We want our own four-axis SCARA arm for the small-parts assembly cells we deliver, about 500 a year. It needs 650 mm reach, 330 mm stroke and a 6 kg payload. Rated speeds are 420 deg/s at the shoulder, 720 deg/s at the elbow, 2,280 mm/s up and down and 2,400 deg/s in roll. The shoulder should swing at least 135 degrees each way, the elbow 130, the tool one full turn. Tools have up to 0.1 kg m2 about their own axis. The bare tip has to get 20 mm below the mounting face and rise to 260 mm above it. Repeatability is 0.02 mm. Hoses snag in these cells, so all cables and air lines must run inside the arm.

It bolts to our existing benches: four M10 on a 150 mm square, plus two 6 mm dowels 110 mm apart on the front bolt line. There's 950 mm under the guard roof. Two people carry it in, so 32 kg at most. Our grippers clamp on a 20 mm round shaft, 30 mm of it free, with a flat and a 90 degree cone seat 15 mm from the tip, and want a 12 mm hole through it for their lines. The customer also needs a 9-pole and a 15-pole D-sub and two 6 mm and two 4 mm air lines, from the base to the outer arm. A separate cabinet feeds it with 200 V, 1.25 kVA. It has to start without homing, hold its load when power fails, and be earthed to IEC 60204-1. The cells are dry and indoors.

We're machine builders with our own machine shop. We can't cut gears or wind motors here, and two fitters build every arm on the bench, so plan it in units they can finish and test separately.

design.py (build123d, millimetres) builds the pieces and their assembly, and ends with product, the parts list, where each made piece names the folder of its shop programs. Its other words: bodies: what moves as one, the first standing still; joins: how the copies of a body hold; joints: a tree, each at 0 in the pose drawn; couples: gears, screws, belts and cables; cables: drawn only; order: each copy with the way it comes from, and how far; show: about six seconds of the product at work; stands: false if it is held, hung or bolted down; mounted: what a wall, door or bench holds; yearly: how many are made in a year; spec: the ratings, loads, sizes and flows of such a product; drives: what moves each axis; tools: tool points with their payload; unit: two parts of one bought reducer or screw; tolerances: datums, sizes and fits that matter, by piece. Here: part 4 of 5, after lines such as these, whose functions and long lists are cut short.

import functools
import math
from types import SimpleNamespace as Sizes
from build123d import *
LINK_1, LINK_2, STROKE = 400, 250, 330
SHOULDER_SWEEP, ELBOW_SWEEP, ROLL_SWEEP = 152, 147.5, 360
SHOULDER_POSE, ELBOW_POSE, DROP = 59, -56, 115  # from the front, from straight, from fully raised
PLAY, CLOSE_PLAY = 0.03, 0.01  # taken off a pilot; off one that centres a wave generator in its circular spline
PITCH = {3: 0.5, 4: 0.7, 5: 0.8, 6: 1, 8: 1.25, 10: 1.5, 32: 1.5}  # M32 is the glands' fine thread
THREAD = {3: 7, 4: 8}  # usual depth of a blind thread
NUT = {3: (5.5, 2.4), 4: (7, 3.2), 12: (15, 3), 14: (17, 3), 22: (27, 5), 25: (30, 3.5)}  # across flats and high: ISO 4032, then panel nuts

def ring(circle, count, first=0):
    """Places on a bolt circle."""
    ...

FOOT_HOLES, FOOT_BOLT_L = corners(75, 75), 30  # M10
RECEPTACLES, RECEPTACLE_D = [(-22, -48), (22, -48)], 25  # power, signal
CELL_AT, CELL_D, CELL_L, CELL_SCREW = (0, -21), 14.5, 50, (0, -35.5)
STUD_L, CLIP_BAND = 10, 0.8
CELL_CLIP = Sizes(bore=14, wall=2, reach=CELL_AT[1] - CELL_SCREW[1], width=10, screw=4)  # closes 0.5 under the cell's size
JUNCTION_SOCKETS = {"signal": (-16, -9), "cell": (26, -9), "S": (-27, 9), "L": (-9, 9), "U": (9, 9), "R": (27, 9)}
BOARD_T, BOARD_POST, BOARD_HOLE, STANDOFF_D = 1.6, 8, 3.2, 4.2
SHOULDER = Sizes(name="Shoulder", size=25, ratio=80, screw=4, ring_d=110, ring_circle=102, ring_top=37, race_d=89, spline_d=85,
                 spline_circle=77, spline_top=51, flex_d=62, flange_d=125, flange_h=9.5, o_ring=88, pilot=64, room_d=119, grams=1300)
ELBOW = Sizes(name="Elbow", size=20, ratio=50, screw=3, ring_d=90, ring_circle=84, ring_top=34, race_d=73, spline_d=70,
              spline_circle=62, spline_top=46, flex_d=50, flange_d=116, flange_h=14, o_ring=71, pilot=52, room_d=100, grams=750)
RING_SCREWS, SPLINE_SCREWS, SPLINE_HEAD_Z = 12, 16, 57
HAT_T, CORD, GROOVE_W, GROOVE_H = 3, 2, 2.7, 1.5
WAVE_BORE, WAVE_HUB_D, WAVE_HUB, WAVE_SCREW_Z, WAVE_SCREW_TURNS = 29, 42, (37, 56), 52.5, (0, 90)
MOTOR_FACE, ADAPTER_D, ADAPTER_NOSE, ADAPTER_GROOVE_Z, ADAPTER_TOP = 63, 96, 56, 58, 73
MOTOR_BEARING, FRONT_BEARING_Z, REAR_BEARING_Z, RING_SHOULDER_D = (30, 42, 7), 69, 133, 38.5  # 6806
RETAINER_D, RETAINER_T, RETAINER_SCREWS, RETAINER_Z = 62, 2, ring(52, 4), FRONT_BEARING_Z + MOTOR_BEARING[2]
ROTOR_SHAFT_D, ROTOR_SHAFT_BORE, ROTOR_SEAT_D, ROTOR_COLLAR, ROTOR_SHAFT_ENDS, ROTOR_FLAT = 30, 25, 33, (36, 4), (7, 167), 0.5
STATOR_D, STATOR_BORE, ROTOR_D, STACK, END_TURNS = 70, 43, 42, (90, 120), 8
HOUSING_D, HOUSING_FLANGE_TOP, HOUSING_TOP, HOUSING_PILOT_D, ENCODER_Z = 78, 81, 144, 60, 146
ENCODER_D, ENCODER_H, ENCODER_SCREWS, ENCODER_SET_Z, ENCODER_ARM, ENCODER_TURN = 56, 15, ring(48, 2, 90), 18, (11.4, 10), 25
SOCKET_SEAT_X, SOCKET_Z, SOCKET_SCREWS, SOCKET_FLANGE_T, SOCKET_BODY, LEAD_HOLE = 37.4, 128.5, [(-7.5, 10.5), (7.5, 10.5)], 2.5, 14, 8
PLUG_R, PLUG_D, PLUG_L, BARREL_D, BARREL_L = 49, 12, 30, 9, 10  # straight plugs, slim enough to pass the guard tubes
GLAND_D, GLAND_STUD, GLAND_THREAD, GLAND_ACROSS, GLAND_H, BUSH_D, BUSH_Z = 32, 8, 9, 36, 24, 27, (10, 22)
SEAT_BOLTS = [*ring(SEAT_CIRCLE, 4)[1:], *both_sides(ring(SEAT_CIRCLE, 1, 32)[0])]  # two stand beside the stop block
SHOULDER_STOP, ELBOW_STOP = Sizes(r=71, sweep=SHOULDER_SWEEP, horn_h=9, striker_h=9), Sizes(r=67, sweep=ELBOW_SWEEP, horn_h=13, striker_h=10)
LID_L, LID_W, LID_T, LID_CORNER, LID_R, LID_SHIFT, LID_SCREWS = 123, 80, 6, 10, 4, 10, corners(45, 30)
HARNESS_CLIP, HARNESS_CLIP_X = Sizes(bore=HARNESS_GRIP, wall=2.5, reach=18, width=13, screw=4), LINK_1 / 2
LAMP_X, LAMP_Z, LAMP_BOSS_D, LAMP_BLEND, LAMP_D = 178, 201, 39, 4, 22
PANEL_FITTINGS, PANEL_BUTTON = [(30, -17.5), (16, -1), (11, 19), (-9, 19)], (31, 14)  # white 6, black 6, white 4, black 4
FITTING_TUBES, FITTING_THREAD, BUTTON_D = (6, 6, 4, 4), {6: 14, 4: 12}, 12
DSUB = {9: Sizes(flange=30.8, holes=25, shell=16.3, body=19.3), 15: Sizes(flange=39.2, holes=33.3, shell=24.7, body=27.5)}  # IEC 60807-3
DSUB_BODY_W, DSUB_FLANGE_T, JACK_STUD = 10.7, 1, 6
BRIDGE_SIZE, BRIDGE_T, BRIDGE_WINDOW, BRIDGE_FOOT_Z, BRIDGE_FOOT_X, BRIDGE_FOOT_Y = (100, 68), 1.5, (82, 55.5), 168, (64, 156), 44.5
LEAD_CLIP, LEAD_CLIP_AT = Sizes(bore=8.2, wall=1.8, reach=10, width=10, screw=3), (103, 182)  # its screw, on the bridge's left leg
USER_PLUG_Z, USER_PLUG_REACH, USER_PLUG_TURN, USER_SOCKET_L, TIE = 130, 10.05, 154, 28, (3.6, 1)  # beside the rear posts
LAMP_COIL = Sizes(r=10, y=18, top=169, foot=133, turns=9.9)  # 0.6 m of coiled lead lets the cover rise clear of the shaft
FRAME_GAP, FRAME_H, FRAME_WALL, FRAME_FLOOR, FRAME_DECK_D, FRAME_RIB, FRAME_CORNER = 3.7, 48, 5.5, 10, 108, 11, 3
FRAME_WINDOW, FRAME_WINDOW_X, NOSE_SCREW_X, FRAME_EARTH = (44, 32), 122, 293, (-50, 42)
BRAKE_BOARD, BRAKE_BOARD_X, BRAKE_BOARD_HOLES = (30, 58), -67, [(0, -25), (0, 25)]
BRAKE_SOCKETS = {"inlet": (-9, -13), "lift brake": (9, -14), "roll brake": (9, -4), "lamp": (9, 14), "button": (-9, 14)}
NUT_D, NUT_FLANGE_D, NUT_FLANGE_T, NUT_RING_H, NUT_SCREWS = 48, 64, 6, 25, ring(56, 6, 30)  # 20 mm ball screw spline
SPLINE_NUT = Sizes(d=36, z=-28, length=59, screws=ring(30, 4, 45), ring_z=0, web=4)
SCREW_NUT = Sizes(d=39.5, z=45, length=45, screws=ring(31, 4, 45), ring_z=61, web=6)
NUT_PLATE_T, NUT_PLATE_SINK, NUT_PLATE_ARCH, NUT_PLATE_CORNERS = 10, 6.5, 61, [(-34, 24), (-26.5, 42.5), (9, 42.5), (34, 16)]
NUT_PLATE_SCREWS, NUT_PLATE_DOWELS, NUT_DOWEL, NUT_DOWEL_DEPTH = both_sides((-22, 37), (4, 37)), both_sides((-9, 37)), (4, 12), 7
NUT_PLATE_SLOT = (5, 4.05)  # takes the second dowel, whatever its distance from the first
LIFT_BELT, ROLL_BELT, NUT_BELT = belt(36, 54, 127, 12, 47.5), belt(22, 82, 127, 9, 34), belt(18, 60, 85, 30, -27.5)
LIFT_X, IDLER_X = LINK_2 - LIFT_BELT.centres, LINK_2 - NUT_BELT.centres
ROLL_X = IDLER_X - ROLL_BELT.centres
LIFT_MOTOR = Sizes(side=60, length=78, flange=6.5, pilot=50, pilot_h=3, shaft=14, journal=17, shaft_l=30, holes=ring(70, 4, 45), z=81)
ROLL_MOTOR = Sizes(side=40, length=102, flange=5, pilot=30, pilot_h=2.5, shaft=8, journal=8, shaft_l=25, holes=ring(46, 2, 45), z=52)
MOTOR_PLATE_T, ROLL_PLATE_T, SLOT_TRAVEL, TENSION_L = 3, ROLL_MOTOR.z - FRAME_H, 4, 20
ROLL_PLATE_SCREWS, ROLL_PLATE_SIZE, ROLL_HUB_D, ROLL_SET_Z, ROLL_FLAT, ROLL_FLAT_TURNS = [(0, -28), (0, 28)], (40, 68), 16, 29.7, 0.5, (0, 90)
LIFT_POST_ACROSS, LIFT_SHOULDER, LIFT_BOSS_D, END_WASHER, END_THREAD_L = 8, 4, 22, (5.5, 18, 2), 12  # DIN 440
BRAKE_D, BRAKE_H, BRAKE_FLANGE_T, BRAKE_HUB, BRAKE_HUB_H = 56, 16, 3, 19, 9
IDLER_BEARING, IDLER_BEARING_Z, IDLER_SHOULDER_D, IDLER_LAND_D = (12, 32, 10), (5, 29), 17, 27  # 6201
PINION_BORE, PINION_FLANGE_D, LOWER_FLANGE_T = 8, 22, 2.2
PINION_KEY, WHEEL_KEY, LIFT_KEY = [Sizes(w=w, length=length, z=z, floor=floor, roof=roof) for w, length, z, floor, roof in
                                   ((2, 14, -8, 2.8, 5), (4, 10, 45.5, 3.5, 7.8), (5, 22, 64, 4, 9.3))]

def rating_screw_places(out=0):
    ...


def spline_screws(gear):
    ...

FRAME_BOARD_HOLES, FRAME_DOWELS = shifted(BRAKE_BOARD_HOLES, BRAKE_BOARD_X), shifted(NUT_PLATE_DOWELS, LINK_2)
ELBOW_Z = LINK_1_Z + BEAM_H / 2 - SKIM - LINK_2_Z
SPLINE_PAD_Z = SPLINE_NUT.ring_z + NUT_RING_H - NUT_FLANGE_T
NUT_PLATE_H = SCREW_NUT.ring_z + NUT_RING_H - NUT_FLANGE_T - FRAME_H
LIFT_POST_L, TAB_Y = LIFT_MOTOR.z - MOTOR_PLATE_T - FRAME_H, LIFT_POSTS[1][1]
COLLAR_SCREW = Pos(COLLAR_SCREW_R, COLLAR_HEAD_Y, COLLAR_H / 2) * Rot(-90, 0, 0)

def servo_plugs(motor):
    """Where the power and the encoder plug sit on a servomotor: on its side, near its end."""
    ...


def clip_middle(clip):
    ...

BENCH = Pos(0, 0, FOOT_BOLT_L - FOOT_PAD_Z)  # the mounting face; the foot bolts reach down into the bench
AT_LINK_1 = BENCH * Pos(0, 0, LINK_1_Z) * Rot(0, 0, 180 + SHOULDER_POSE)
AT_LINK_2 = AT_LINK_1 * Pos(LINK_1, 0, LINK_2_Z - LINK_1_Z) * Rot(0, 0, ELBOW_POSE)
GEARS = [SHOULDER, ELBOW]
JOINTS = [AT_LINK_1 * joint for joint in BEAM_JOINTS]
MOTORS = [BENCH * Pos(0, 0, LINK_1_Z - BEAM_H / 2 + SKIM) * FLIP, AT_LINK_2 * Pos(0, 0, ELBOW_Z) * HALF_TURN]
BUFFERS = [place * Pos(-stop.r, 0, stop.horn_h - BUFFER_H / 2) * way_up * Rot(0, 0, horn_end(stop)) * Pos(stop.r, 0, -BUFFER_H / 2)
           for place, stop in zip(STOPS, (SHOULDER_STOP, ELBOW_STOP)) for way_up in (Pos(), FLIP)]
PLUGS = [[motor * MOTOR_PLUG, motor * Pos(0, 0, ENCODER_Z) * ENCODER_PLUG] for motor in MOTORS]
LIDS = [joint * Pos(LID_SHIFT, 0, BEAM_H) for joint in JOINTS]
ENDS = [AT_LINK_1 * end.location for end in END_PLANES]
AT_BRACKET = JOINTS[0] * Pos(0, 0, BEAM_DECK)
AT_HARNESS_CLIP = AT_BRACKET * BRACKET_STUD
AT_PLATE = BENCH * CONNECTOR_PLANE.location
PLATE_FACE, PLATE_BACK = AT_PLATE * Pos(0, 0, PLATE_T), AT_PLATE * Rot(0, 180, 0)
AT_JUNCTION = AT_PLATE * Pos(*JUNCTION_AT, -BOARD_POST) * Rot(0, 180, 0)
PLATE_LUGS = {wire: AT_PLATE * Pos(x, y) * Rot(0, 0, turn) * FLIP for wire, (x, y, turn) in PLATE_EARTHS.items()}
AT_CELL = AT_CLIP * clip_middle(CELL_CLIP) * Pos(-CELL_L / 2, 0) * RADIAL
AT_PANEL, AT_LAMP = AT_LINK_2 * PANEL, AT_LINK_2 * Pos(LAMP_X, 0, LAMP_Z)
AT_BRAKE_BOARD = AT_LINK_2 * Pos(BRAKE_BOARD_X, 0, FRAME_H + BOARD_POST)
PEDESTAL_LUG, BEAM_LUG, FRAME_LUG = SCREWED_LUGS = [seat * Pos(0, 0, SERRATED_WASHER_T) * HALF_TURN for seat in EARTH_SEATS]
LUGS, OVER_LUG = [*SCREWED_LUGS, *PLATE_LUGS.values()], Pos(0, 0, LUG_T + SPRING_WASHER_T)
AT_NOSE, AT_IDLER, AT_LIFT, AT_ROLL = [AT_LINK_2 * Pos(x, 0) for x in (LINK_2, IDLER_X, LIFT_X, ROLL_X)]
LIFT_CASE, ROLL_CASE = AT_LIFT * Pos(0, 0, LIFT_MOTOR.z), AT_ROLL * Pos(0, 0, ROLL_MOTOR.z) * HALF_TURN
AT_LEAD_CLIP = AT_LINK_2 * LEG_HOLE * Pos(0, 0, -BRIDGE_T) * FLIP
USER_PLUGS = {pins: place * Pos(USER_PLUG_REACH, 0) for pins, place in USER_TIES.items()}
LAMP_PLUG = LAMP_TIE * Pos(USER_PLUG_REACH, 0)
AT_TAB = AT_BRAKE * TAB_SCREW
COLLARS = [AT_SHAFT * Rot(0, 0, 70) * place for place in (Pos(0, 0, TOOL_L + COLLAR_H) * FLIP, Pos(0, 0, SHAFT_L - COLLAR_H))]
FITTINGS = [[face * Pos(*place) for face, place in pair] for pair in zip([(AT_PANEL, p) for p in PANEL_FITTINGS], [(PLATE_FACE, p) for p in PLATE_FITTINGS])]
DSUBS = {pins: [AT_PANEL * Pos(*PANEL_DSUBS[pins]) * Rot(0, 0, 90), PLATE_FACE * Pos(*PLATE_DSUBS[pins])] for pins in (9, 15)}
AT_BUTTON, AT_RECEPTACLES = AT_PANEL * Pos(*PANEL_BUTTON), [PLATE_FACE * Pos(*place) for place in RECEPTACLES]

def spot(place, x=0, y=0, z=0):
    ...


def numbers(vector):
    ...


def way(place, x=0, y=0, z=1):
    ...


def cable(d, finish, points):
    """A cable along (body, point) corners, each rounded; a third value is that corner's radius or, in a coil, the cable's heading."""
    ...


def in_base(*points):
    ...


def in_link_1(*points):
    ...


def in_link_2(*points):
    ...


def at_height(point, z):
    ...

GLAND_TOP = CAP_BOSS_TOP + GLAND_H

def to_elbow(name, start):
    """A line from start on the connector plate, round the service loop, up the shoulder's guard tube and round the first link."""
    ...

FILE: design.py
def harness(d, finish, name, start, tail):
    """A line that goes on up the elbow's guard tube, and from above its gland along tail, whose (x, y) points keep that height."""
    elbow, over = spot(AT_LINK_1 * Pos(LINK_1, 0), *BUNDLE[name]), GLAND_TOP + ELBOW_Z + 3.3 * d + 0.5
    return cable(d, finish, [*to_elbow(name, start), *in_link_2(at_height(elbow, spot(MOTORS[1], z=GLAND_TOP).Z), at_height(elbow, spot(AT_LINK_2, z=over).Z),
                                                                *[p if isinstance(p, Vector) else (*p, over)[:3] for p in tail])])


def first_link_earth():
    """It leaves the bundle behind the clip, so that its terminal feels no twist."""
    to_clip = to_elbow("first link's earth", *to_lug(PLATE_LUGS["first link"]))[:-5]
    return cable(2.5, EARTH, [*to_clip, *in_link_1(to_clip[-1][1] + Vector(way(AT_LINK_1, -170, 0, 0)), *to_lug(BEAM_LUG, 16))])


def hairpin(d, side, z, rise=1):
    """Spare length beside the column's wall, for a lead that ends in the pedestal."""
    return [(x, side * 50, z + rise * step * d) for x, step in ((35, 0), (-40, 0), (-40, 7), (35, 7))]


def lamp_lead(colour, side):
    """One core of the twin lead that goes from the lamp down a coil to its plug."""
    coil, count, off = LAMP_COIL, round(4 * LAMP_COIL.turns), 0.8 * side
    axis, drop = AT_LINK_2 * Pos(LAMP_X + coil.r, coil.y, coil.top), coil.top - coil.foot
    places = [axis * Rot(0, 0, -360 * coil.turns * k / count) * Pos(off - coil.r, 0, -drop * k / count) for k in range(count + 1)]
    heading, end = Vector(0, 2 * math.pi * coil.r * coil.turns, -drop).normalized(), plug_end(LAMP_PLUG) + Vector(way(places[-1], off, 0, 0))
    return cable(1.6, f"{colour} rubber", [*in_link_2(spot(AT_LAMP, off, 0, -20), (LAMP_X + off, 0, coil.top)),
                                           *(("second link", p.position, Vector(way(p, *heading))) for p in places), *in_link_2(at_height(end, places[-1].position.Z), end)])


def lead_pair(*points):
    """A red and a black lead side by side in the second link."""
    across = Vector(way(AT_LINK_2, 0, 1.25, 0))
    return [cable(1.6, f"{colour} rubber", [(body, p + across * side) for body, p in in_link_2(*points)]) for colour, side in (("red", 1), ("black", -1))]


def power_pin(k):
    return spot(AT_RECEPTACLES[0], *ring(13, 6, 30)[k], -18)


def junction(name):
    return spot(AT_JUNCTION, *JUNCTION_SOCKETS[name], BOARD_T)


def to_brake_board(name, z):
    x, y = BRAKE_SOCKETS[name]
    return [(BRAKE_BOARD_X + x, y, z), spot(AT_BRAKE_BOARD, x, y, BOARD_T)]


def plug_end(place, reach=0):
    return spot(place, z=PLUG_L + reach)


def down_onto(end):
    """From the height at which a line leaves the gland, straight down."""
    local = Plane(AT_LINK_2).to_local_coords(end)
    return [(local.X, local.Y), end]


def through_clip(y, z):
    """From the rear through the lead clip, so far off its middle."""
    middle = (AT_LINK_2.inverse() * AT_LEAD_CLIP * clip_middle(LEAD_CLIP)).position
    return [(middle.X + reach, middle.Y + y, middle.Z + z) for reach in (-15, 15)]


def stator_leads(motor):
    return [spot(motor, x, y, STACK[1] + END_TURNS + 1.5) for x, y in ((14, -23), (24, 0), (SOCKET_SEAT_X, 0))]


def user_pigtail(pins, d, side):
    """From the socket beside a bridge post, down round a service loop, and up to the panel."""
    end = spot(USER_PLUGS[pins], z=-USER_SOCKET_L)
    return cable(d, LEAD_FINISH, in_link_2(end, end - (0, 0, 18), (93, side * 26, USER_PLUG_Z - USER_SOCKET_L - 18), (93, side * 26, 160), *to_panel(DSUBS[pins][0], 10, 22)))


def to_lug(lug, reach=0):
    return [spot(lug, 9, 0, 4 + out) for out in ((reach, 0) if reach else (0,))]


def servo_plug(case, motor, k):
    return spot(case, *servo_plugs(motor)[k]) + (0, 0, 8)


def to_lift_motor(k, y):
    end = servo_plug(LIFT_CASE, LIFT_MOTOR, k)
    return [(32, 12), *through_clip(y, 0), end + (0, 0, 25), end]


def to_panel(place, depth, lead):
    return [spot(place, z=-depth - lead), spot(place, z=-depth)]


POWER, FEEDBACK, LEAD_FINISH, EARTH = "orange rubber", "black rubber", "grey rubber", "green rubber"
# Each line's place in the guard tubes, along and across the first link.
BUNDLE = {"L motor": (-6.6, -2.3), "U motor": (4, 5.7), "R motor": (-3.8, -5.9), "L encoder": (-2.9, -0.9), "U encoder": (6.9, 2.9), "R encoder": (6.7, -3.3),
          "brake": (7.7, -0.2), "user 15": (-6.3, 2.4), "user 9": (-1.8, 2.7), "first link's earth": (-1, -7.9), "second link's earth": (-1.3, -3.4),
          "air 1": (2.4, -5.4), "air 2": (2.8, 0.6), "air 3": (0.1, 7.2), "air 4": (-3.8, 6.2)}
LAMP_TAIL = spot(LAMP_PLUG, z=-USER_SOCKET_L)

# Supply rails, all from the controller through the two receptacles. Its two-channel stop circuit cuts the four motor rails and the
# relay contact that opens the brakes; the 24 V for the release button stays on. The power receptacle uses 21 of its 26 poles.
#   200 V three-phase from four amplifiers (power receptacle, 4 x 0.5 mm2 each), with their limits for the gearing's peak torque:
#     S 2.8 A (6.5 peak), L 2.8 A (4.5), U 1.6 A (5.8), R 0.9 A (3.2).
#   24 V, 1 A (power receptacle, brake cable): brake board; from it the lamp (20 mA, by a plug and a coiled twin lead) and, by the controller's output or the release button,
#     the lift brake (0.3 A) and the roll motor's brake (0.25 A), without which a load would screw the shaft down.
#   5 V, 0.8 A and four serial pairs (signal receptacle): junction board; from it one cable to each of the four absolute encoders.
#   3.6 V from the backup cell: junction board, through a resistor and a diode to the encoders' turn counters.
#   Earth, in green-and-yellow wire that is drawn plain green: power receptacle to the connector plate, and from there one uncut wire each to the pedestal and to both links. Every wire's end has a
#     stud or screw of its own under a conical spring washer (IEC 60204-1); on aluminium a serrated washer lies under the tinned terminal.
#   User lines pass through unswitched: 15 and 9 wires of 30 V and 1 A, two air tubes of 6 mm and two of 4.
# The cables are thin-wall robot cable with ETFE cores, rated for 360 degrees of twist a metre; the joints ask 255.
CABLES = [
    cable(4.5, POWER, in_base(power_pin(0), power_pin(0) - (25, 0, 0), *hairpin(4.5, -1, 62), plug_end(PLUGS[0][0], 55), plug_end(PLUGS[0][0]))),
    cable(3.5, FEEDBACK, in_base(junction("S"), junction("S") - (16, 0, 0), *hairpin(3.5, 1, 135, -1), plug_end(PLUGS[0][1], 22), plug_end(PLUGS[0][1]))),
    cable(3, POWER, in_base(*stator_leads(MOTORS[0]))), cable(3, POWER, in_link_2(*stator_leads(MOTORS[1]))),
    cable(6, FEEDBACK, in_base(*[spot(AT_RECEPTACLES[1], z=z) for z in (-18, -44)], junction("signal") - (32, 0, 0), junction("signal"))),
    cable(2, "red rubber", in_base(spot(AT_CELL, z=CELL_L), spot(AT_CELL, z=CELL_L + 10), (92, -40, 92), junction("cell") - (21, 0, 0), junction("cell"))),
    cable(2.5, EARTH, in_base(power_pin(5), power_pin(5) - (12, 0, 0), *to_lug(PLATE_LUGS["inlet"], 26))),
    cable(2.5, EARTH, in_base(*[spot(PEDESTAL_LUG, x, 0, 2) for x in (12, 25)], (70, 14, 50), *hairpin(2.5, 1, 70, -1), *to_lug(PLATE_LUGS["pedestal"], 51))),
    first_link_earth(),
    harness(2.5, EARTH, "second link's earth", *to_lug(PLATE_LUGS["second link"]), [(-42, 24), (FRAME_EARTH[0] - 9, 30, 165), *to_lug(FRAME_LUG, 36)]),
    harness(4.5, POWER, "L motor", power_pin(1), down_onto(plug_end(PLUGS[1][0]))),
    harness(4.5, POWER, "U motor", power_pin(2), to_lift_motor(1, 1.9)),
    harness(4.5, POWER, "R motor", power_pin(3), down_onto(servo_plug(ROLL_CASE, ROLL_MOTOR, 1))),
    harness(3.5, FEEDBACK, "L encoder", junction("L"), down_onto(plug_end(PLUGS[1][1]))),
    harness(3.5, FEEDBACK, "U encoder", junction("U"), to_lift_motor(0, -2.3)),
    harness(3.5, FEEDBACK, "R encoder", junction("R"), down_onto(servo_plug(ROLL_CASE, ROLL_MOTOR, 0))),
    harness(3, LEAD_FINISH, "brake", power_pin(4), [(-52, -12), *to_brake_board("inlet", 165)]),
    *[harness(d, LEAD_FINISH, f"user {pins}", spot(DSUBS[pins][1], z=-10), down_onto(plug_end(USER_PLUGS[pins]))) for pins, d in ((15, 5), (9, 4))],
    user_pigtail(15, 5, 1), user_pigtail(9, 4, -1),
    *[harness(tube, finish, f"air {k + 1}", spot(FITTINGS[k][1], z=-18), [(38, y / 2), (x + 65, y, 179), *to_panel(FITTINGS[k][0], 18, 3.3 * tube + 6)])
      for k, (tube, finish, (x, y)) in enumerate(zip(FITTING_TUBES, ["white plastic", "black plastic"] * 2, PANEL_FITTINGS))],
    *lead_pair((LIFT_X - 6, 0.5 - BRAKE_D / 2, 68), (LIFT_X - 6, -48, 68), (68, -48, 72), (48, -26, 76), (24, -39, 76), (-14, -45, 76), (-44, -26, 76), *to_brake_board("lift brake", 76)),
    *lead_pair((ROLL_X, -12, ROLL_MOTOR.z + ROLL_MOTOR.length), (ROLL_X, -12, 166), (22, -26, 166), (-22, -22, 166), (-42, -9, 166), (-60, -9, 166), (-60, -11, 98), *to_brake_board("roll brake", 82)),
    lamp_lead("red", 1), lamp_lead("black", -1),
    *lead_pair(LAMP_TAIL, LAMP_TAIL - (0, 0, 9), (155, 49, 60), (135, 48.5, 68), (68, 48.5, 72), (48, 26, 76), (24, 39, 76), (-14, 45, 76), (-44, 26, 76), *to_brake_board("lamp", 76)),
    *lead_pair(*to_panel(AT_BUTTON, 16, 8)[::-1], *through_clip(-0.5, 2.9)[::-1], (40, 26, 170), (-25, 26, 170), *to_brake_board("button", 170)),
]


# ================================================================ order of assembly
def some(name, count=1, lot=0):
    """The names of a lot of copies: some("Screw", 4, 1) is Screw-5 to Screw-8."""
    return [f"{name}-{lot * count + k + 1}" for k in range(count)]


def put(names, place=None, travel=40, x=0, y=0, z=0):
    """A step: the copies come along z of that place, from above unless x, y or z says otherwise."""
    step = {"put": [names] if isinstance(names, str) else names}
    return step if place is None else {**step, "from": way(place, x, y, z if x or y or z else 1), "travel": travel}


def group(name, place, travel, steps, **side):
    return [{"group": name, "steps": steps}, put(f"@{name}", place, travel, **side)]


def looped(name):
    return {"put": [name], "in_place": "wound"}


def lined(clip):
    return [f"{clip}-1", f"{clip} liner-1"]


def bearing(name, k):
    return [f"{name} inner ring-{k}", f"{name} outer ring-{k}"]


def motor_steps(k):
    # The rotor is pressed into the front bearing, and the sleeve onto the rotor, against a support under the inner ring.
    name, m, n = GEARS[k].name, MOTORS[k], k + 1
    return [
        put(f"{name} motor adapter-1"), put(f"{name} adapter O-ring-1", m, 12, z=-1),
        put(bearing("Motor bearing", 2 * n - 1), m, 15), put(f"Bearing retainer-{n}", m, 10), put(some("Bearing retainer screw", 4, k), m, 15),
        *group(f"{name} rotor", m, 80, [put(f"Rotor shaft-{n}"), put(f"Motor rotor-{n}", m, 85), put(bearing("Motor bearing", 2 * n), m, 40)]),
        put(f"Seal sleeve-{n}", m, 70, z=-1), put(f"Motor lip seal-{n}", m, 65, z=-1),
        *group(f"{name} stator", m, 100, [put(f"Motor housing-{n}"), put(f"Wave washer-{n}", m, 75, z=-1), put(f"Motor stator-{n}", m, 60, z=-1),
                                          put(f"Motor socket-{n}", m, 15, x=1), put(some("Motor socket screw", 2, k), m, 25, x=1)]),
        put(some("Motor tie screw", 2, k), m, 80), put([f"Encoder-{n}", f"Encoder disc-{n}"], m, 35), put(f"Encoder set screw-{n}", m, 20, x=1), put(some("Encoder screw", 2, k), m, 30),
        *group(f"{name} encoder cover", m, 175, [put(f"Encoder cover-{n}"), put(f"Guard tube-{n}", m, 40, z=-1), put([f"Harness gland-{n}", f"Harness bush-{n}"], m, 15)]),
        put(some("Encoder cover screw", 3, k), m, 50), put(f"{name} wave generator-1", m, 60, z=-1), put(f"Wave generator circlip-{n}", m, 40, z=-1),
        put(f"Wave generator set screw-{2 * n - 1}", m, 30, x=1), put(f"Wave generator set screw-{2 * n}", m, 30, y=1)]


def drive_steps(k):
    """A reducer with its output flange goes into its housing from one side, the motor from the other."""
    # The reducer is greased, and its circular spline is set on liquid gasket; neither is drawn
    # The rotor is turned slowly while the motor's screws are drawn up crosswise, so that the wave generator settles in the middle of the
    # circular spline; the motor's current over one turn then shows that it runs true.
    name, m, n = GEARS[k].name, MOTORS[k], k + 1
    reducer = [f"{name} flexspline-1", *bearing(f"{name} crossed roller bearing", 1), f"{name} circular spline-1"]
    return [
        *group(f"{name} reducer", m, 50, [
            put(f"{name} output flange-1"), put(f"Flange dowel-{n}", m, 20, z=-1), put(f"Cable guide-{n}", m, 30), put(f"Flange lip seal-{n}", m, 15),
            put(f"{name} flange O-ring-1", m, 10), put(reducer, m, 10), put(some(f"{name} ring screw", RING_SCREWS), m, 45)], z=-1),
        put(some(f"{name} spline screw", SPLINE_SCREWS), m, 45),
        *group(f"{name} motor", m, 75, motor_steps(k)), put(some("Motor screw", 4, k), m, 130)]


def along(names, place, *moves):
    """A step with several straight moves in the axes of that place, counted from the copies' seat outward."""
    return {"put": names, "path": [way(place, *move) for move in moves]}


def plugs(k):
    return [f"{kind} plug-{k + 1}" for kind in ("Motor", "Encoder")]


def earth_steps(n, travel, aside=0):
    lug = SCREWED_LUGS[n - 1]
    return [along([f"Earth {part}-{n}"], lug, (-aside, 0, 10), (0, 0, travel)) for part in ("serrated washer", "lug", "spring washer")] + [put(f"Earth screw-{n}", lug, travel)]


def buffer_steps(k):
    return [put(f"Buffer-{n + 1}", BUFFERS[n], 15, y=1) for n in (2 * k, 2 * k + 1)]


def through_window(name, k):
    """A stop's piece goes in by the lid's opening, and from inside through the wall of joint k."""
    return along([name], JOINTS[k], (0, 0, 23), (LID_SHIFT - (SHOULDER_STOP, ELBOW_STOP)[k].r, 0, 0), (0, 0, 55))


SHOULDER_STOP_STEPS = [put("Stop block-1", BENCH, 20), put(some("Stop block screw", 2), BENCH, 50, z=-1), *buffer_steps(0)]
FIRST_LINK_STEPS = [
    put("First link-1"), through_window("Shoulder striker-1", 0), put(some("Shoulder striker screw", 2), BENCH, 20, z=-1),
    through_window("Elbow stop block-1", 1), put(some("Stop block screw", 2, 1), BENCH, 20), *buffer_steps(1),
    {"group": "bracket", "steps": [put("Harness bracket-1"), put(some("Harness bracket nut", 2), AT_BRACKET, 15), put("Harness clip stud-1", AT_HARNESS_CLIP, 25, z=-1),
                                   put(lined("Harness clip"), AT_HARNESS_CLIP, 15), put("Harness clip nut-1", AT_HARNESS_CLIP, 15)]},
    put("@bracket", AT_BRACKET, 370, x=1), put(some("Harness bracket screw", 2), BENCH, 20, z=-1)]  # the bracket slides in from the link's front end
PLATE_CLINCHES = [*some("Clinch standoff", 4), "Cell clip stud-1", *some("Earth stud", len(PLATE_LUGS))]
FITTING_NAMES = [f"{colour} air fitting {tube}" for colour, tube in zip(["White", "Black"] * 2, FITTING_TUBES)]


def user_line_steps(k, face):
    """Fittings and sockets, on the user panel (0) or the connector plate (1). A jack screw's nut lies flat against its socket, which keeps it from turning."""
    return [put([f"{name}-{k + 1}" for name in FITTING_NAMES], face, 25), put([f"Panel nut M{d}-{n + k}" for d in (14, 12) for n in (1, 3)], face, 20, z=-1),
            put([f"User socket {pins}-{k + 1}" for pins in DSUB], face, 30), put(some("Jack screw", 4, k), face, 30), put(some("Jack screw nut", 4, k), face, 20, z=-1)]


L2 = AT_LINK_2
SECOND_LINK_STEPS = [
    put("Second link frame-1"), put(["Elbow striker-1", "Tool earth screw-1"], L2, 25, z=-1), put(some("Elbow striker screw", 2), L2, 30, z=-1),
    put(some("Nut plate dowel", 2), L2, 15), *drive_steps(1), put(plugs(1), L2, 15),
    put(["Spline nut-1", "Spline nut bearing-1"], L2, 85), put(some("Nut flange screw", 6), L2, 45),
    put("Spline nut pulley-1", L2, 40, z=-1), put(some("Spline pulley screw", 4), L2, 25, z=-1), put("Lift bumper-1", L2, 10, z=-1),
    *group("intermediate", L2, 85, [
        put("Intermediate shaft-1"), put("Pinion key-1", L2, 20, x=1), put("Roll pinion-1", L2, 35, z=-1), put(bearing("Intermediate bearing", 1), L2, 70),
        put("Intermediate spacer-1", L2, 60), put("Intermediate wave washer-1", L2, 60), put("Intermediate housing-1", L2, 70), put(bearing("Intermediate bearing", 2), L2, 45),
        along(["Key-1"], L2, (4, 0, 0), (0, 0, 30)), put("Intermediate pulley-1", L2, 40), put("Intermediate shaft nut-1", L2, 16)]),
    put(some("Intermediate housing washer", 4), L2, 25, z=-1), put(some("Intermediate housing screw", 4), L2, 45, z=-1),
    looped("Spline nut belt-1"), put("Lower pinion flange-1", L2, 10, z=-1), put("Pinion flange screw-1", L2, 15, z=-1),
    *group("roll motor", L2, 40, [
        put("Roll motor plate-1"), put(["Roll servomotor-1", "Roll servomotor shaft-1"], L2, 35), put(some("Roll motor screw", 2), L2, 110),
        put("Roll motor pulley-1", L2, 25, z=-1), put("Roll pulley set screw-1", L2, 25, x=1), put("Roll pulley set screw-2", L2, 25, y=1), looped("Roll motor belt-1")]),
    put(some("Roll plate washer", 2), L2, 15), put(some("Roll plate screw", 2), L2, 25),
    put(some("Lift post", 4), L2, 15),
    *group("lift motor", L2, 50, [
        put("Lift motor plate-1"), *group("tension screw", AT_TAB, 20, [put("Tension screw-1"), put("Tension lock nut-1", AT_TAB, 20, z=-1)]),
        put(["Lift servomotor-1", "Lift servomotor shaft-1"], L2, 40), put("Lift key-1", L2, 30, x=1), put("Brake hub-1", L2, 30, z=-1),
        put(["Lift brake-1", "Lift brake disc-1"], L2, 30, z=-1), put(some("Lift motor screw", 4), L2, 95), put(some("Lift motor nut", 4), L2, 25, z=-1),
        put("Lift motor pulley-1", L2, 25, z=-1), put("Lift pulley washer-1", L2, 10, z=-1), put("Lift pulley screw-1", L2, 20, z=-1), looped("Lift belt-1")]),
    put(some("Lift plate washer", 4), L2, 15), put(some("Lift plate screw", 4), L2, 20),
    *group("screw nut", L2, 380, [  # the screw nut never leaves its shaft, or its balls would drop out
        put(["Ball screw spline shaft-1", "Ball screw nut-1", "Ball screw nut bearing-1"]), put("Lift bumper-2", L2, 245), put("Screw nut plate-1", L2, 310, z=-1),
        put(some("Nut flange screw", 6, 1), L2, 25), put("Screw nut pulley-1", L2, 290, z=-1), put(some("Nut pulley screw", 4), L2, 20, z=-1)]),
    put(some("Nut plate screw", 4), L2, 60),
    put(some("Board spacer", 2), L2, 15), put("Brake board-1", L2, 10), put(some("Brake board screw", 2), L2, 15), *earth_steps(3, 15),
    put(some("Bridge post", 4), L2, 20), put([*some("User line socket", 2), "Lamp line socket-1"], L2, 110), {"put": some("Cable tie", 3), "in_place": "tied"},
    put(some("User line plug", 2), L2, 40),
    *group("user panel", L2, 20, [
        put("User panel-1"), *user_line_steps(0, AT_PANEL), put("Brake release button-1", AT_PANEL, 40), put("Panel nut M12-5", AT_PANEL, 20, z=-1),
        *group("bridge", AT_PANEL, 30, [put("Panel bridge-1"), put("Lead clip screw-1", L2, 15, y=1), put(lined("Lead clip"), AT_LEAD_CLIP, 10), put("Lead clip nut-1", AT_LEAD_CLIP, 10)], z=-1),
        put(some("User panel screw", 4), AT_PANEL, 35), put(some("User panel nut", 4), AT_PANEL, 20, z=-1)]),
    put(some("Bridge screw", 4), L2, 70)]

# The harness is made and tested on the bench with the connector plate. Its upper ends pass the shoulder's guard tube with their plugs on, one after the
# other, and come out at the first link's front end. There its turn is laid and clipped to the bracket, which then slides in, and the ends go up the
# elbow's tube. The split bushes close round it last; here bushes and clips go in empty
# The lamp is plugged in while the cover is held over the shaft, with its coiled lead drawn out.
# The retaining ring snaps into its groove while the upper collar is a little low; the collar is then drawn up round it and clamped.
ORDER = [
    put("Pedestal-1"), put("Floor plate-1", BENCH, 10, z=-1), put(some("Floor plate screw", 4), BENCH, 15, z=-1), put(some("Eye hole plug", 2), BENCH, 15),
    put("Rating plate-1", BENCH, 20, x=-1), *[put(f"Rating plate screw-{k + 1}", place, 15) for k, place in enumerate(rating_screw_places())],
    *group("shoulder drive", BENCH, 190, [put("Shoulder seat-1"), *SHOULDER_STOP_STEPS, *drive_steps(0)]), put(some("Seat screw", len(SEAT_BOLTS)), BENCH, 35),
    along(plugs(0), BENCH, (0, 0, -60), (110, 0, 0)), *earth_steps(1, 40),
    *group("first link", BENCH, 20, FIRST_LINK_STEPS), put(some("Link screw", 8), JOINTS[0], 75), *earth_steps(2, 70, 6),
    *group("second link", BENCH, 20, SECOND_LINK_STEPS), put(some("Link screw", 8, 1), JOINTS[1], 75),
    *group("connector plate", AT_PLATE, 30, [
        put("Connector plate-1"), put(PLATE_CLINCHES, AT_PLATE, 15), put(["Power receptacle-1", "Signal receptacle-1"], AT_PLATE, 25),
        put(some("Receptacle nut", 2), AT_PLATE, 20, z=-1), *user_line_steps(1, AT_PLATE), put("Junction board-1", PLATE_BACK, 15), put(some("Junction board screw", 4), PLATE_BACK, 15),
        *[put(some(f"Earth {part}", len(LUGS))[len(SCREWED_LUGS):], PLATE_BACK, 20) for part in ("lug", "spring washer")], put(some("Earth nut", len(PLATE_LUGS)), PLATE_BACK, 20),
        *group("cell", PLATE_BACK, 25, [put(lined("Cell clip")), put("Backup cell-1", AT_CELL, 40)]), put("Cell clip nut-1", PLATE_BACK, 25)]),
    put(some("Connector plate screw", 6), AT_PLATE, 20), put("Lamp plug-1", L2, 15),
    *group("cover", L2, 340, [put("Cover-1"), put(["Lamp-1", "Lamp lens-1"], L2, 30), put("Lamp nut-1", L2, 200, z=-1)]), put(some("Cover screw", 4), L2, 200),
    *group("belt tray", L2, 215, [put("Belt tray-1"), put("Nut housing-1", L2, 10, z=-1), put(some("Nut housing screw", 3), L2, 45)], z=-1), put(some("Belt tray screw", 4), L2, 45, z=-1),
    put("Stop collar-1", L2, 50, z=-1), put("Stop collar-2", L2, 20), put("Shaft retaining ring-1", L2, 8), put("Shaft plug-1", L2, 15, z=-1),
    *[put(f"Stop collar screw-{k + 1}", place * COLLAR_SCREW, 25) for k, place in enumerate(COLLARS)],
    *[step for k in (0, 1) for step in (put(f"Lid-{k + 1}", LIDS[k], 10), put(some("Lid screw", 4, k), LIDS[k], 15),
                                        put(f"End cap-{k + 1}", ENDS[k], 15), put(some("End cap screw", 4, k), ENDS[k], 20))],
    along(some("Foot bolt", 2), BENCH, (0, 0, 40), (-110, 0, 0)), put(some("Foot bolt", 2, 1), BENCH, 40)]  # the first link stands over one of the front pair


# ================================================================ pieces and bodies
def made(name, material, finish, folder=None):
    return {name: {"folder": folder or name.lower().replace(" ", "_"), "material": material, "finish": finish}}


def bought(names, what, finish="steel", material="steel", grams=None, threads=(), **words):
    extra = {key: value for key, value in (("grams", grams), ("threads", list(threads))) if value}
    return {name: {"bought": what, "finish": finish, "material": material, **extra, **words} for name in names.split(", ")}


def standard(what, names, finish=None):
    return {name: {"bought": what, **({"finish": finish} if finish else {})} for name in names.split(", ")}


def thread(male, d, start, end, pitch=None):
    return {"male": male, "d": d, "pitch": pitch or PITCH[d], "from": list(start), "to": list(end)}


def tapped(d, places, z0, z1):
    return [thread(False, d, (x, y, z0), (x, y, z1)) for x, y in places]


def on_axis(male, d, z0, z1, pitch=None):
    return [thread(male, d, (0, 0, z0), (0, 0, z1), pitch)]


def reducer_pieces(gear):
    name, top = gear.name, gear.ring_top + 1
    unit = f"strain wave reducer size {gear.size} ratio {gear.ratio}:1, hat type with crossed roller bearing, wave generator bored {WAVE_BORE} H6 to order"
    radial = [thread(False, 4, (x * WAVE_HUB_D / 2, y * WAVE_HUB_D / 2, WAVE_SCREW_Z), (x * WAVE_BORE / 2, y * WAVE_BORE / 2, WAVE_SCREW_Z)) for x, y in ((1, 0), (0, 1))]
    return {**bought(f"{name} flexspline", unit, grams=gear.grams * 0.12), **bought(f"{name} circular spline", unit, "blackened steel", grams=gear.grams * 0.18),
            **bought(f"{name} wave generator", unit, grams=gear.grams * 0.17, threads=radial), **bought(f"{name} crossed roller bearing outer ring", unit, grams=gear.grams * 0.28),
            **bought(f"{name} crossed roller bearing inner ring", unit, grams=gear.grams * 0.25, threads=tapped(gear.screw, spline_screws(gear), top, top - 10)),
            **standard(f"ORING {gear.o_ring}x{CORD}", f"{name} flange O-ring"), **standard(f"ORING {gear.pilot - 2 * GROOVE_H:g}x{CORD}", f"{name} adapter O-ring"),
            **made(f"{name} output flange", "steel C45", "nickel"), **made(f"{name} motor adapter", ALLOY, "aluminium")}


def servo_pieces(name, motor, rating, grams, threads=()):
    unit = f"AC servomotor {rating}, {motor.side} mm flange, with 20 bit absolute encoder"
    return {**bought(f"{name} servomotor", unit, "black paint", "aluminium", grams), **bought(f"{name} servomotor shaft", unit, threads=threads)}


def pulley_piece(name, stage, bore, kind, material="aluminium", threads=()):
    return bought(name, f"timing pulley 3GT, 3 mm pitch, {stage.small} teeth, bore {bore}, {kind}", material, material, threads=threads)


def key_piece(name, key):
    return bought(name, f"parallel key DIN 6885 A {key.w} x {key.w} x {key.length}")


def clip_piece(name, clip):
    unit = f"rubber-lined steel P-clip {clip.bore:.0f} mm"
    return {**bought(name, unit, "zinc steel"), **bought(f"{name} liner", unit, "black rubber", "rubber EPDM")}


def spacer_threads(size, length, stud, depth):
    return on_axis(True, size, 0, -stud) + on_axis(False, size, length, length - depth)


def belt_piece(name, stage):
    return bought(name, f"toothed belt {stage.length}-3GT-{stage.width}, 3 mm pitch, {stage.width} mm wide", "black rubber", "rubber")


def air_fitting(colour, tube):
    return bought(f"{colour.title()} air fitting {tube}", f"bulkhead push-in union for {tube} mm tube, {colour}", f"{colour} plastic", "PBT",
                  threads=on_axis(True, FITTING_THREAD[tube], 0, -12, 1))


def panel_nut(name, d, pitch):
    return bought(name, f"panel nut M{d} x {pitch}", "nickel", "brass", threads=on_axis(False, d, 0, NUT[d][1], pitch))


ALLOY, STEEL_BAR, WHITE, BRIGHT = "aluminium 6061-T6", "free-cutting steel 11SMnPb30", "#f0f1ef paint", "stainless steel"
JOINT_MOTOR = "frameless servo motor 70 mm, 200 V 400 W, 1.27 N m rated, 3.8 N m peak, 6000 rpm"
SPLINE_SET = "ball screw spline 20 mm, lead 40, with rotary nuts and their support bearings"
BRAKE, ENCODER = "spring-applied brake 24 V 7 W, 1.3 N m", "multi-turn absolute encoder 20 bit, 5 V, hollow shaft 30 mm, with keyed 8 pole socket and plug"
MOTOR_PAIR, USER_PAIR = "keyed push-pull connector pair 12 mm, 4 pole, 400 V 8 A", "keyed push-pull connector pair 12 mm, 16 pole, 60 V 1.5 A"
GLAND, LAMP = "cable gland M32 x 1.5 with split clamping insert, 13 to 21 mm", "LED indicator lamp 24 V 0.5 W, amber, 22 mm"
LAMP_PAIR = "keyed push-pull connector pair 12 mm, 2 pole, 60 V 1.5 A"
PIECES = {
    **made("Pedestal", "aluminium A356", WHITE), **made("Floor plate", "steel DC01", "zinc steel"), **made("Rating plate", "stainless steel 304", BRIGHT),
    **made("Connector plate", "steel DC01", "zinc steel"), **made("Junction board", "FR4", "green plastic"), **made("Brake board", "FR4", "green plastic"),
    **made("Shoulder seat", ALLOY, "aluminium"), **made("Stop block", "steel C45", "nickel"), **made("Elbow stop block", "steel C45", "nickel"), **made("Buffer", "TPU", "black rubber"),
    **made("Shoulder striker", "alloy steel 42CrMo4", "nickel"), **made("Elbow striker", "alloy steel 42CrMo4", "nickel"),
    **reducer_pieces(SHOULDER), **reducer_pieces(ELBOW),
    **made("Motor housing", ALLOY, "black anodised aluminium"), **made("Encoder cover", ALLOY, "black anodised aluminium"), **made("Rotor shaft", "steel C45", "steel"),
    **made("Guard tube", "stainless steel 304", BRIGHT), **made("Cable guide", "acetal (POM)", "white plastic"), **made("Bearing retainer", "steel DC01", "zinc steel"),
    **made("First link", "aluminium 6063-T6", WHITE), **made("End cap", ALLOY, WHITE), **made("Lid", ALLOY, WHITE), **made("Harness bracket", "steel DC01", "zinc steel"),
    **made("Second link frame", "aluminium A356", WHITE), **made("Cover", "ABS V0", "#eff1f3 plastic"), **made("Belt tray", "ABS V0", "#eff1f3 plastic"), **made("Nut housing", ALLOY, WHITE),
    **made("Stop collar", "stainless steel 303", BRIGHT), **made("Spline nut pulley", ALLOY, "aluminium"), **made("Screw nut pulley", ALLOY, "aluminium"),
    **made("Intermediate pulley", ALLOY, "aluminium"), **made("Intermediate housing", ALLOY, "aluminium"), **made("Intermediate shaft", "alloy steel 42CrMo4", "blackened steel"),
    **made("Intermediate spacer", STEEL_BAR, "blackened steel"), **made("Lower pinion flange", "stainless steel 303", BRIGHT), **made("Screw nut plate", ALLOY, "aluminium"),
    **made("Lift motor plate", "steel DC01", "zinc steel"), **made("Roll motor plate", "steel DC01", "zinc steel"),
    **made("Panel bridge", "steel DC01", "zinc steel"), **made("User panel", "stainless steel 304", BRIGHT),
    **bought("Motor stator", JOINT_MOTOR, "copper", grams=620), **bought("Motor rotor", JOINT_MOTOR, "dark grey paint", grams=120),
    **bought("Motor bearing inner ring", "ball bearing 6806-2RS, 30 x 42 x 7", grams=10), **bought("Motor bearing outer ring", "ball bearing 6806-2RS, 30 x 42 x 7", grams=16),
    **bought("Wave washer", "wave spring washer for a 42 mm bore, free height 3", material="spring steel", grams=2),
    **bought("Intermediate wave washer", "wave spring washer for a 32 mm bore, free height 3", material="spring steel", grams=1),
    **bought("Flange lip seal", "rotary shaft lip seal 28 x 40 x 7, FKM", "brown rubber", "rubber FKM"), **bought("Motor lip seal", "rotary shaft lip seal 35 x 45 x 7, FKM", "brown rubber", "rubber FKM"),
    **bought("Seal sleeve", "hardened inner ring IR 30 x 35 x 13, plunge ground for seals, with lead-in", material="bearing steel 100Cr6"),
    **bought("Wave generator circlip", "external circlip DIN 471 29 x 1.5", "blackened steel", "spring steel", flexible=True),
    **bought("Encoder", ENCODER, "dark grey plastic", "plastic", 45),
    **bought("Encoder disc", ENCODER, "brass", "aluminium", 20, [thread(False, 3, (18, 0, ENCODER_SET_Z), (ROTOR_SHAFT_D / 2, 0, ENCODER_SET_Z))]),
    **bought("Motor socket", MOTOR_PAIR, "nickel", "zinc", 18), **bought("Motor plug", MOTOR_PAIR, "black plastic", "plastic", 8), **bought("Encoder plug", ENCODER, "black plastic", "plastic", 8),
    **bought("User line socket, User line plug", USER_PAIR, "black plastic", "plastic", 8), **bought("Cable tie", "cable tie 3.6 mm", "white plastic", "PA6", flexible=True),
    **bought("Lamp line socket, Lamp plug", LAMP_PAIR, "black plastic", "plastic", 8), **bought("Shaft plug", "domed push-in plug for a 14 mm bore", "#f1e2bd plastic", "HDPE"),
    **bought("Harness gland", GLAND, "light grey plastic", "PA6", threads=on_axis(True, GLAND_D, 0, -GLAND_STUD)), **bought("Harness bush", GLAND, "black rubber", "rubber NBR"),
    **clip_piece("Harness clip", HARNESS_CLIP), **clip_piece("Lead clip", LEAD_CLIP), **clip_piece("Cell clip", CELL_CLIP),
    **bought("Lift bumper", "urethane washer 38 x 22 x 10, 90 Shore A", "black rubber", "TPU"),
    **bought("Shaft retaining ring", "external snap ring 20 x 1.2 without lugs", "blackened steel", "spring steel", flexible=True),
    **bought("Ball screw spline shaft", SPLINE_SET, "polished steel", grams=594), **bought("Spline nut bearing, Ball screw nut bearing", SPLINE_SET, grams=150),
    **bought("Spline nut", SPLINE_SET, grams=180, threads=tapped(4, SPLINE_NUT.screws, SPLINE_NUT.z, SPLINE_NUT.z + THREAD[4])),
    **bought("Ball screw nut", SPLINE_SET, grams=240, threads=tapped(4, SCREW_NUT.screws, SCREW_NUT.z, SCREW_NUT.z + THREAD[4])),
    **servo_pieces("Lift", LIFT_MOTOR, "200 V 200 W, 0.64 N m rated, 1.9 N m peak, 6000 rpm, keyed and tapped shaft", 690, on_axis(False, 5, -LIFT_MOTOR.shaft_l, END_THREAD_L - LIFT_MOTOR.shaft_l)),
    **servo_pieces("Roll", ROLL_MOTOR, "200 V 100 W, 0.32 N m rated, 0.95 N m peak, 6000 rpm, holding brake 24 V 0.32 N m", 560),
    **pulley_piece("Lift motor pulley", LIFT_BELT, LIFT_MOTOR.shaft, "flanged, with keyway"), **pulley_piece("Roll pinion", NUT_BELT, PINION_BORE, "plain, with keyway", "steel"),
    **pulley_piece("Roll motor pulley", ROLL_BELT, ROLL_MOTOR.shaft, "flanged, with two set screws", threads=[
        thread(False, 4, *[(*ring(d, 1, turn)[0], ROLL_SET_Z) for d in (ROLL_HUB_D, ROLL_MOTOR.shaft)]) for turn in ROLL_FLAT_TURNS]),
    **belt_piece("Lift belt", LIFT_BELT), **belt_piece("Roll motor belt", ROLL_BELT), **belt_piece("Spline nut belt", NUT_BELT),
    **bought("Lift brake", BRAKE, "zinc steel", grams=230), **bought("Lift brake disc", BRAKE, "brown plastic", "phenolic", 10),
    **bought("Brake hub", "square brake hub 19 mm, bore 14 with keyway"), **bought("Lift pulley washer", "large washer DIN 440 M5", "zinc steel"),
    **key_piece("Key", WHEEL_KEY), **key_piece("Pinion key", PINION_KEY), **key_piece("Lift key", LIFT_KEY),
    **bought("Power receptacle", "keyed circular power receptacle, 26 pole, 600 V 7.5 A", "nickel", "aluminium", 60, on_axis(True, RECEPTACLE_D, 0, -9, 1.5)),
    **bought("Signal receptacle", "keyed circular signal receptacle, 12 pole, 60 V 3 A", "nickel", "aluminium", 55, on_axis(True, RECEPTACLE_D, 0, -9, 1.5)),
    **air_fitting("white", 6), **air_fitting("black", 6), **air_fitting("white", 4), **air_fitting("black", 4),
    **panel_nut("Panel nut M12", 12, 1), **panel_nut("Panel nut M14", 14, 1), **panel_nut("Receptacle nut", RECEPTACLE_D, 1.5), **panel_nut("Lamp nut", LAMP_D, 1),
    **bought("User socket 9", "D-sub socket, 9 pole", "nickel", grams=8), **bought("User socket 15", "D-sub socket, 15 pole", "nickel", grams=11),
    **bought("Jack screw", "D-sub jack screw M3", "nickel", "brass", threads=on_axis(True, 3, 0, -JACK_STUD)),
    **bought("Brake release button", "push button 12 mm, 24 V 1 A, with guard ring", "black plastic", "plastic", 8, on_axis(True, BUTTON_D, 0, -8, 1)),
    **bought("Lamp", LAMP, "chrome", "plastic", 25, on_axis(True, LAMP_D, 0, -10, 1)), **bought("Lamp lens", LAMP, "#f0600f plastic", "PC", 4),
    **bought("Backup cell", "primary cell ER14505 3.6 V 2.4 Ah, with lead and keyed plug", "purple plastic", grams=19),
    **bought("Earth lug", "ring terminal M4, tinned", "tin", "copper"), **bought("Earth spring washer", "conical spring washer DIN 6796 M4", "zinc steel", "spring steel"),
    **bought("Earth serrated washer", "serrated lock washer DIN 6798 A M4", "zinc steel", "spring steel"),
    **bought("Board spacer", "hexagon spacer M3 x 8, male and female", "brass", "brass", threads=spacer_threads(3, BOARD_POST, 6, 6)),
    **bought("Bridge post", "hexagon spacer M4 x 120, male and female", "zinc steel", threads=spacer_threads(4, BRIDGE_FOOT_Z - FRAME_H, 8, 10)),
    **bought("Lift post", "hexagon spacer M4 x 30, male and female", "zinc steel", threads=spacer_threads(4, LIFT_POST_L, 8, 10)),
    **standard("BEARING 6201", "Intermediate bearing inner ring, Intermediate bearing outer ring"), **standard("STANDOFF M3x10", "Clinch standoff"),
    **standard("ISO2338 5x12", "Flange dowel"), **standard("ISO2338 4x12", "Nut plate dowel"), **standard("CLINCH M4", "Harness bracket nut"),
    **standard("ISO7089 M4", "Intermediate housing washer, Roll plate washer, Lift plate washer"), **standard("ISO7040 M10", "Intermediate shaft nut"),
    **standard(f"STUD M4x{STUD_L}", "Cell clip stud, Earth stud, Harness clip stud"), **standard("ISO4032 M4", "Cell clip nut, Earth nut, Tension lock nut, Harness clip nut, Lift motor nut"),
    **standard("ISO4032 M3", "User panel nut, Jack screw nut, Lead clip nut"), **standard(f"ISO4017 M4x{TENSION_L}", "Tension screw"), **standard("ISO4762 M4x10", "Roll motor screw, Earth screw"),
    **standard(f"ISO7380 M10x{FOOT_BOLT_L}", "Foot bolt", "zinc steel"), **standard("ISO10642 M3x8", "Pinion flange screw"), **standard("ISO10642 M4x10", "Spline pulley screw"),
    # Thread lock goes on every screw in a turning piece, on the lift motor's nuts, on the screws of the stops and the harness bracket,
    # on the eye hole plugs, and on the tool's earth screw, which stands free for a ring terminal.
    **standard("ISO4026 M3x3", "Encoder set screw"), **standard("ISO4026 M4x4", "Roll pulley set screw"),
    **standard("ISO4026 M4x6", "Wave generator set screw"), **standard("ISO4026 M8x8", "Eye hole plug"),
    **standard("ISO7380 M3x6", "Rating plate screw, Junction board screw, Brake board screw, Nut housing screw", BRIGHT), **standard("ISO4762 M3x6", "User panel screw", BRIGHT),
    **standard("ISO7380 M3x8", "Bearing retainer screw, Motor socket screw, Lead clip screw", BRIGHT),
    **standard("ISO7380 M4x8", "Floor plate screw, Connector plate screw", BRIGHT), **standard("ISO10642 M4x16", "Harness bracket screw", BRIGHT),
    **standard("ISO4762 M3x8", "Lid screw, Belt tray screw", BRIGHT), **standard("ISO4762 M3x20", "Encoder screw"), **standard("ISO4762 M3x25", "Elbow ring screw"),
    **standard("ISO4762 M3x30", "Elbow spline screw, Encoder cover screw"), **standard("ISO4762 M4x8", "Bridge screw"),
    **standard("ISO4762 M4x12", "End cap screw, Tool earth screw, Cover screw, Stop collar screw, Nut pulley screw, Roll plate screw, Lift plate screw", BRIGHT),
    **standard("ISO4762 M4x16", "Motor tie screw, Nut flange screw"), **standard("ISO4762 M4x20", "Intermediate housing screw, Lift motor screw"),
    **standard("ISO4762 M4x25", "Shoulder ring screw, Shoulder spline screw, Motor screw"), **standard("ISO4762 M4x35", "Nut plate screw"),
    **standard("ISO4762 M5x16", "Lift pulley screw"), **standard("ISO4762 M6x16", "Link screw"), **standard("ISO4762 M8x20", "Seat screw", BRIGHT),
    # The stops' screws are class 10.9: they only hold the feet down, with 13 kN at most when a stop bears its 40 kN.
    **standard("ISO10642 M6x16", "Stop block screw, Shoulder striker screw", "zinc steel"), **standard("ISO4762 M6x16", "Elbow striker screw", "zinc steel"),
}


def copies_in(steps):
    return [name for step in steps for name in (copies_in(step["steps"]) if "steps" in step else step["put"]) if name[0] != "@"]


def rotor_body(k):
    n = k + 1
    return [f"Rotor shaft-{n}", f"Motor rotor-{n}", *some("Motor bearing inner ring", 2, k), f"{GEARS[k].name} wave generator-1", *some("Wave generator set screw", 2, k),
            f"Seal sleeve-{n}", f"Wave generator circlip-{n}", f"Encoder disc-{n}", f"Encoder set screw-{n}"]


def link_1_end(k):
    name, n = GEARS[k].name, k + 1
    return [*(f"{name} {part}-1" for part in ("output flange", "flange O-ring", "flexspline", "crossed roller bearing outer ring")), *some(f"{name} ring screw", RING_SCREWS),
            *(f"{part}-{n}" for part in ("Flange lip seal", "Cable guide", "Flange dowel", "End cap", "Lid")),
            *some("Link screw", 8, k), *some("End cap screw", 4, k), *some("Lid screw", 4, k)]


MOVING = {
    "first link": [*copies_in(FIRST_LINK_STEPS + earth_steps(2, 0)), *link_1_end(0), *link_1_end(1)],
    "shoulder rotor": rotor_body(0), "elbow rotor": rotor_body(1),
    "spline nut": ["Spline nut-1", "Spline nut pulley-1", *some("Spline pulley screw", 4), "Lift bumper-1"],
    "screw nut": ["Ball screw nut-1", "Screw nut pulley-1", *some("Nut pulley screw", 4), "Lift bumper-2"],
    "shaft": ["Ball screw spline shaft-1", *some("Stop collar", 2), *some("Stop collar screw", 2), "Shaft retaining ring-1", "Shaft plug-1"],
    "intermediate shaft": ["Intermediate shaft-1", *some("Intermediate bearing inner ring", 2), "Intermediate spacer-1", "Roll pinion-1", "Pinion key-1", "Lower pinion flange-1",
                           "Pinion flange screw-1", "Key-1", "Intermediate pulley-1", "Intermediate shaft nut-1"],
    "roll rotor": ["Roll servomotor shaft-1", "Roll motor pulley-1", *some("Roll pulley set screw", 2)],
    "lift rotor": ["Lift servomotor shaft-1", "Lift key-1", "Lift motor pulley-1", "Lift pulley washer-1", "Lift pulley screw-1", "Brake hub-1", "Lift brake disc-1"]}
ON_SECOND_LINK = copies_in(SECOND_LINK_STEPS) + ["Cover-1", "Lamp-1", "Lamp lens-1", "Lamp nut-1", "Lamp plug-1", "Belt tray-1", "Nut housing-1",
                                                 *some("Cover screw", 4), *some("Belt tray screw", 4), *some("Nut housing screw", 3)]
MOVING["second link"] = [name for name in ON_SECOND_LINK if not any(name in body for body in MOVING.values())]


def hinge(name, on_body, moves, place, z, **words):
    return {"name": name, "type": "hinge", "on": on_body, "moves": moves, "at": numbers(spot(place, z=z)), "axis": [0, 0, 1], **words}


def drive_joins(n):
    name = GEARS[n - 1].name
    return [[f"Motor rotor-{n}", f"Rotor shaft-{n}", "glue"], [f"Motor stator-{n}", f"Motor housing-{n}", "glue"], [f"Guard tube-{n}", f"Encoder cover-{n}", "glue"],
            [f"Wave generator circlip-{n}", f"Rotor shaft-{n}", "snap"], [f"Motor lip seal-{n}", f"{name} motor adapter-1", "press"],
            *([f"{part}-{n}", f"{name} output flange-1", "press"] for part in ("Flange lip seal", "Flange dowel")),
            *([inner, f"Rotor shaft-{n}", "press"] for inner in [*some("Motor bearing inner ring", 2, n - 1), f"Seal sleeve-{n}"]),
            *([pad, ["Stop block-1", "Elbow stop block-1"][n - 1], "glue"] for pad in some("Buffer", 2, n - 1)),
            [f"Lift bumper-{n}", ["Spline nut pulley-1", "Ball screw nut-1"][n - 1], "glue"], [f"Nut plate dowel-{n}", "Second link frame-1", "press"],
            [f"Cable tie-{n}", f"User line socket-{n}", "tie"], [f"Cable tie-{n}", f"Bridge post-{n}", "tie"]]


def bearing_seats(d, heights, size, *pilots):
    """The seats of a piece's bearings, and its pilots as (diameter, height, size)."""
    return {"features": [*({"at": [d / 2, 0, z], "size": size, "ra": 0.8} for z in heights), *({"at": [pilot / 2, 0, z], "size": band} for pilot, z, band in pilots)]}


def nut_seat(x, z, face_z, dowels, dowel_z, *others):
    """A nut's seat and the holes for its dowels, finished in one set-up."""
    return {"datums": [[dowels[0][0] + 6, dowels[0][1], face_z], [x + NUT_D / 2, 0, z]],
            "features": [{"at": [x, 0, z], "size": "H7"}, *({"at": [*place, dowel_z], "size": "H7", "position": 0.03} for place in dowels), *others]}


def nut_plate_seats():
    """The screw nut's seat, the first dowel's hole, and the flanks of the second one's slot."""
    (x, y), z = NUT_PLATE_DOWELS[1], 3
    flanks = [{"at": [x + side * NUT_PLATE_SLOT[1] / 2, y, z], "place": 0.015} for side in (-1, 1)]
    return nut_seat(0, NUT_PLATE_H - NUT_PLATE_T / 2, 0, NUT_PLATE_DOWELS[:1], z, *flanks)


def in_line(face, d, z, size, *others, zone=0.02):
    """A face and a round seat as datums, and the (diameter, height, size) of the seats that are cut with it in one set-up and run true to it."""
    return {"datums": [face, [d / 2, 0, z]],
            "features": [{"at": [d / 2, 0, z], "size": size, "ra": 0.8}, *({"at": [d / 2, 0, z], "size": band, "position": zone, "ra": 0.8} for d, z, band in others)]}


def frame_seats():
    """The spline nut's seat and the dowels; and the elbow's two bores, which are bored without moving the table."""
    bores = [(ELBOW.spline_d, ELBOW.spline_top - 2, "JS6"), (ELBOW.pilot, ADAPTER_GROOVE_Z, "H6")]
    return nut_seat(LINK_2, SPLINE_PAD_Z - 5, FRAME_H, FRAME_DOWELS, FRAME_H - 3, *({"at": [d / 2, 0, ELBOW_Z + z], "size": size} for d, z, size in bores))


IDLER_SEATS = [z + IDLER_BEARING[2] / 2 for z in IDLER_BEARING_Z]
FRONT_SEAT, REAR_SEAT = [z + MOTOR_BEARING[2] / 2 for z in (FRONT_BEARING_Z, REAR_BEARING_Z)]
# Inner rings sit tight, up to the top of k5, and outer rings slide. A wave generator has no coupling, so every fit between it and its circular spline is
# grade 6 or closer: at mean sizes their plays add up to 0.024 off centre, of which the centring at assembly takes out the adapter's 0.01.
TOLERANCES = {
    "Rotor shaft": in_line([ROTOR_SEAT_D / 2 - 1, 0, RETAINER_Z], MOTOR_BEARING[0], FRONT_SEAT, [0, 0.011],
                           (MOTOR_BEARING[0], REAR_SEAT, [0, 0.011]), (WAVE_BORE, WAVE_HUB[0] + 5, "h5"), zone=0.01),
    "Motor housing": in_line([HOUSING_D / 2, 0, ADAPTER_TOP], STATOR_D, ADAPTER_TOP + 1.5, "H6", (MOTOR_BEARING[1], REAR_SEAT, "H6")),
    **{f"{gear.name} motor adapter": in_line([HOUSING_D / 2, 0, MOTOR_FACE], gear.pilot - CLOSE_PLAY, MOTOR_FACE - 1, "js6",
                                             (MOTOR_BEARING[1], FRONT_SEAT, "JS6"), (STATOR_D - CLOSE_PLAY, ADAPTER_TOP + 1, "js6")) for gear in GEARS},
    "Shoulder seat": in_line([SHOULDER.spline_d / 2 - 1, 0, SHOULDER.spline_top], SHOULDER.spline_d, SHOULDER.spline_top - 2, "JS6", (SHOULDER.pilot, ADAPTER_GROOVE_Z, "H6"), zone=0.01),
    "Intermediate shaft": bearing_seats(IDLER_BEARING[0], IDLER_SEATS[:1], [0, 0.008]), "Intermediate housing": bearing_seats(IDLER_BEARING[1], IDLER_SEATS, "H7"),
    "Screw nut plate": nut_plate_seats(), "Second link frame": frame_seats()}

product = {
    "name": "Four-axis SCARA robot arm, 650 mm reach",
    "yearly": 500,
    "pieces": PIECES,
    "bodies": {"base": ["Pedestal-1"], **MOVING},
    "joins": [*drive_joins(1), *drive_joins(2), *([name, "Connector plate-1", "press"] for name in PLATE_CLINCHES),
              *([f"Stop collar-{n}", "Ball screw spline shaft-1", "clamp"] for n in (1, 2)), ["Backup cell-1", "Cell clip liner-1", "clamp"],
              ["Shaft retaining ring-1", "Ball screw spline shaft-1", "snap"], ["Shaft plug-1", "Ball screw spline shaft-1", "press"],
              *([name, "Harness bracket-1", "press"] for name in ["Harness clip stud-1", *some("Harness bracket nut", 2)]),
              ["Cable tie-3", "Lamp line socket-1", "tie"], ["Cable tie-3", "Bridge post-4", "tie"]],
    "joints": [
        hinge("shoulder", "base", "first link", MOTORS[0], 28, range=[-SHOULDER_SWEEP - SHOULDER_POSE, SHOULDER_SWEEP - SHOULDER_POSE]),
        hinge("elbow", "first link", "second link", MOTORS[1], 27, range=[-ELBOW_SWEEP - ELBOW_POSE, ELBOW_SWEEP - ELBOW_POSE]),
        hinge("roll", "second link", "spline nut", AT_NOSE, 12, range=[-ROLL_SWEEP, ROLL_SWEEP]),
        {**hinge("lift", "spline nut", "shaft", AT_NOSE, 0, range=[DROP - STROKE, DROP]), "type": "slide"},
        hinge("shoulder rotor", "base", "shoulder rotor", MOTORS[0], 100), hinge("elbow rotor", "second link", "elbow rotor", MOTORS[1], 100),
        hinge("screw nut", "second link", "screw nut", AT_NOSE, 72), hinge("lift rotor", "second link", "lift rotor", LIFT_CASE, 20),
        hinge("intermediate shaft", "second link", "intermediate shaft", AT_IDLER, 10), hinge("roll rotor", "second link", "roll rotor", ROLL_CASE, 20)],
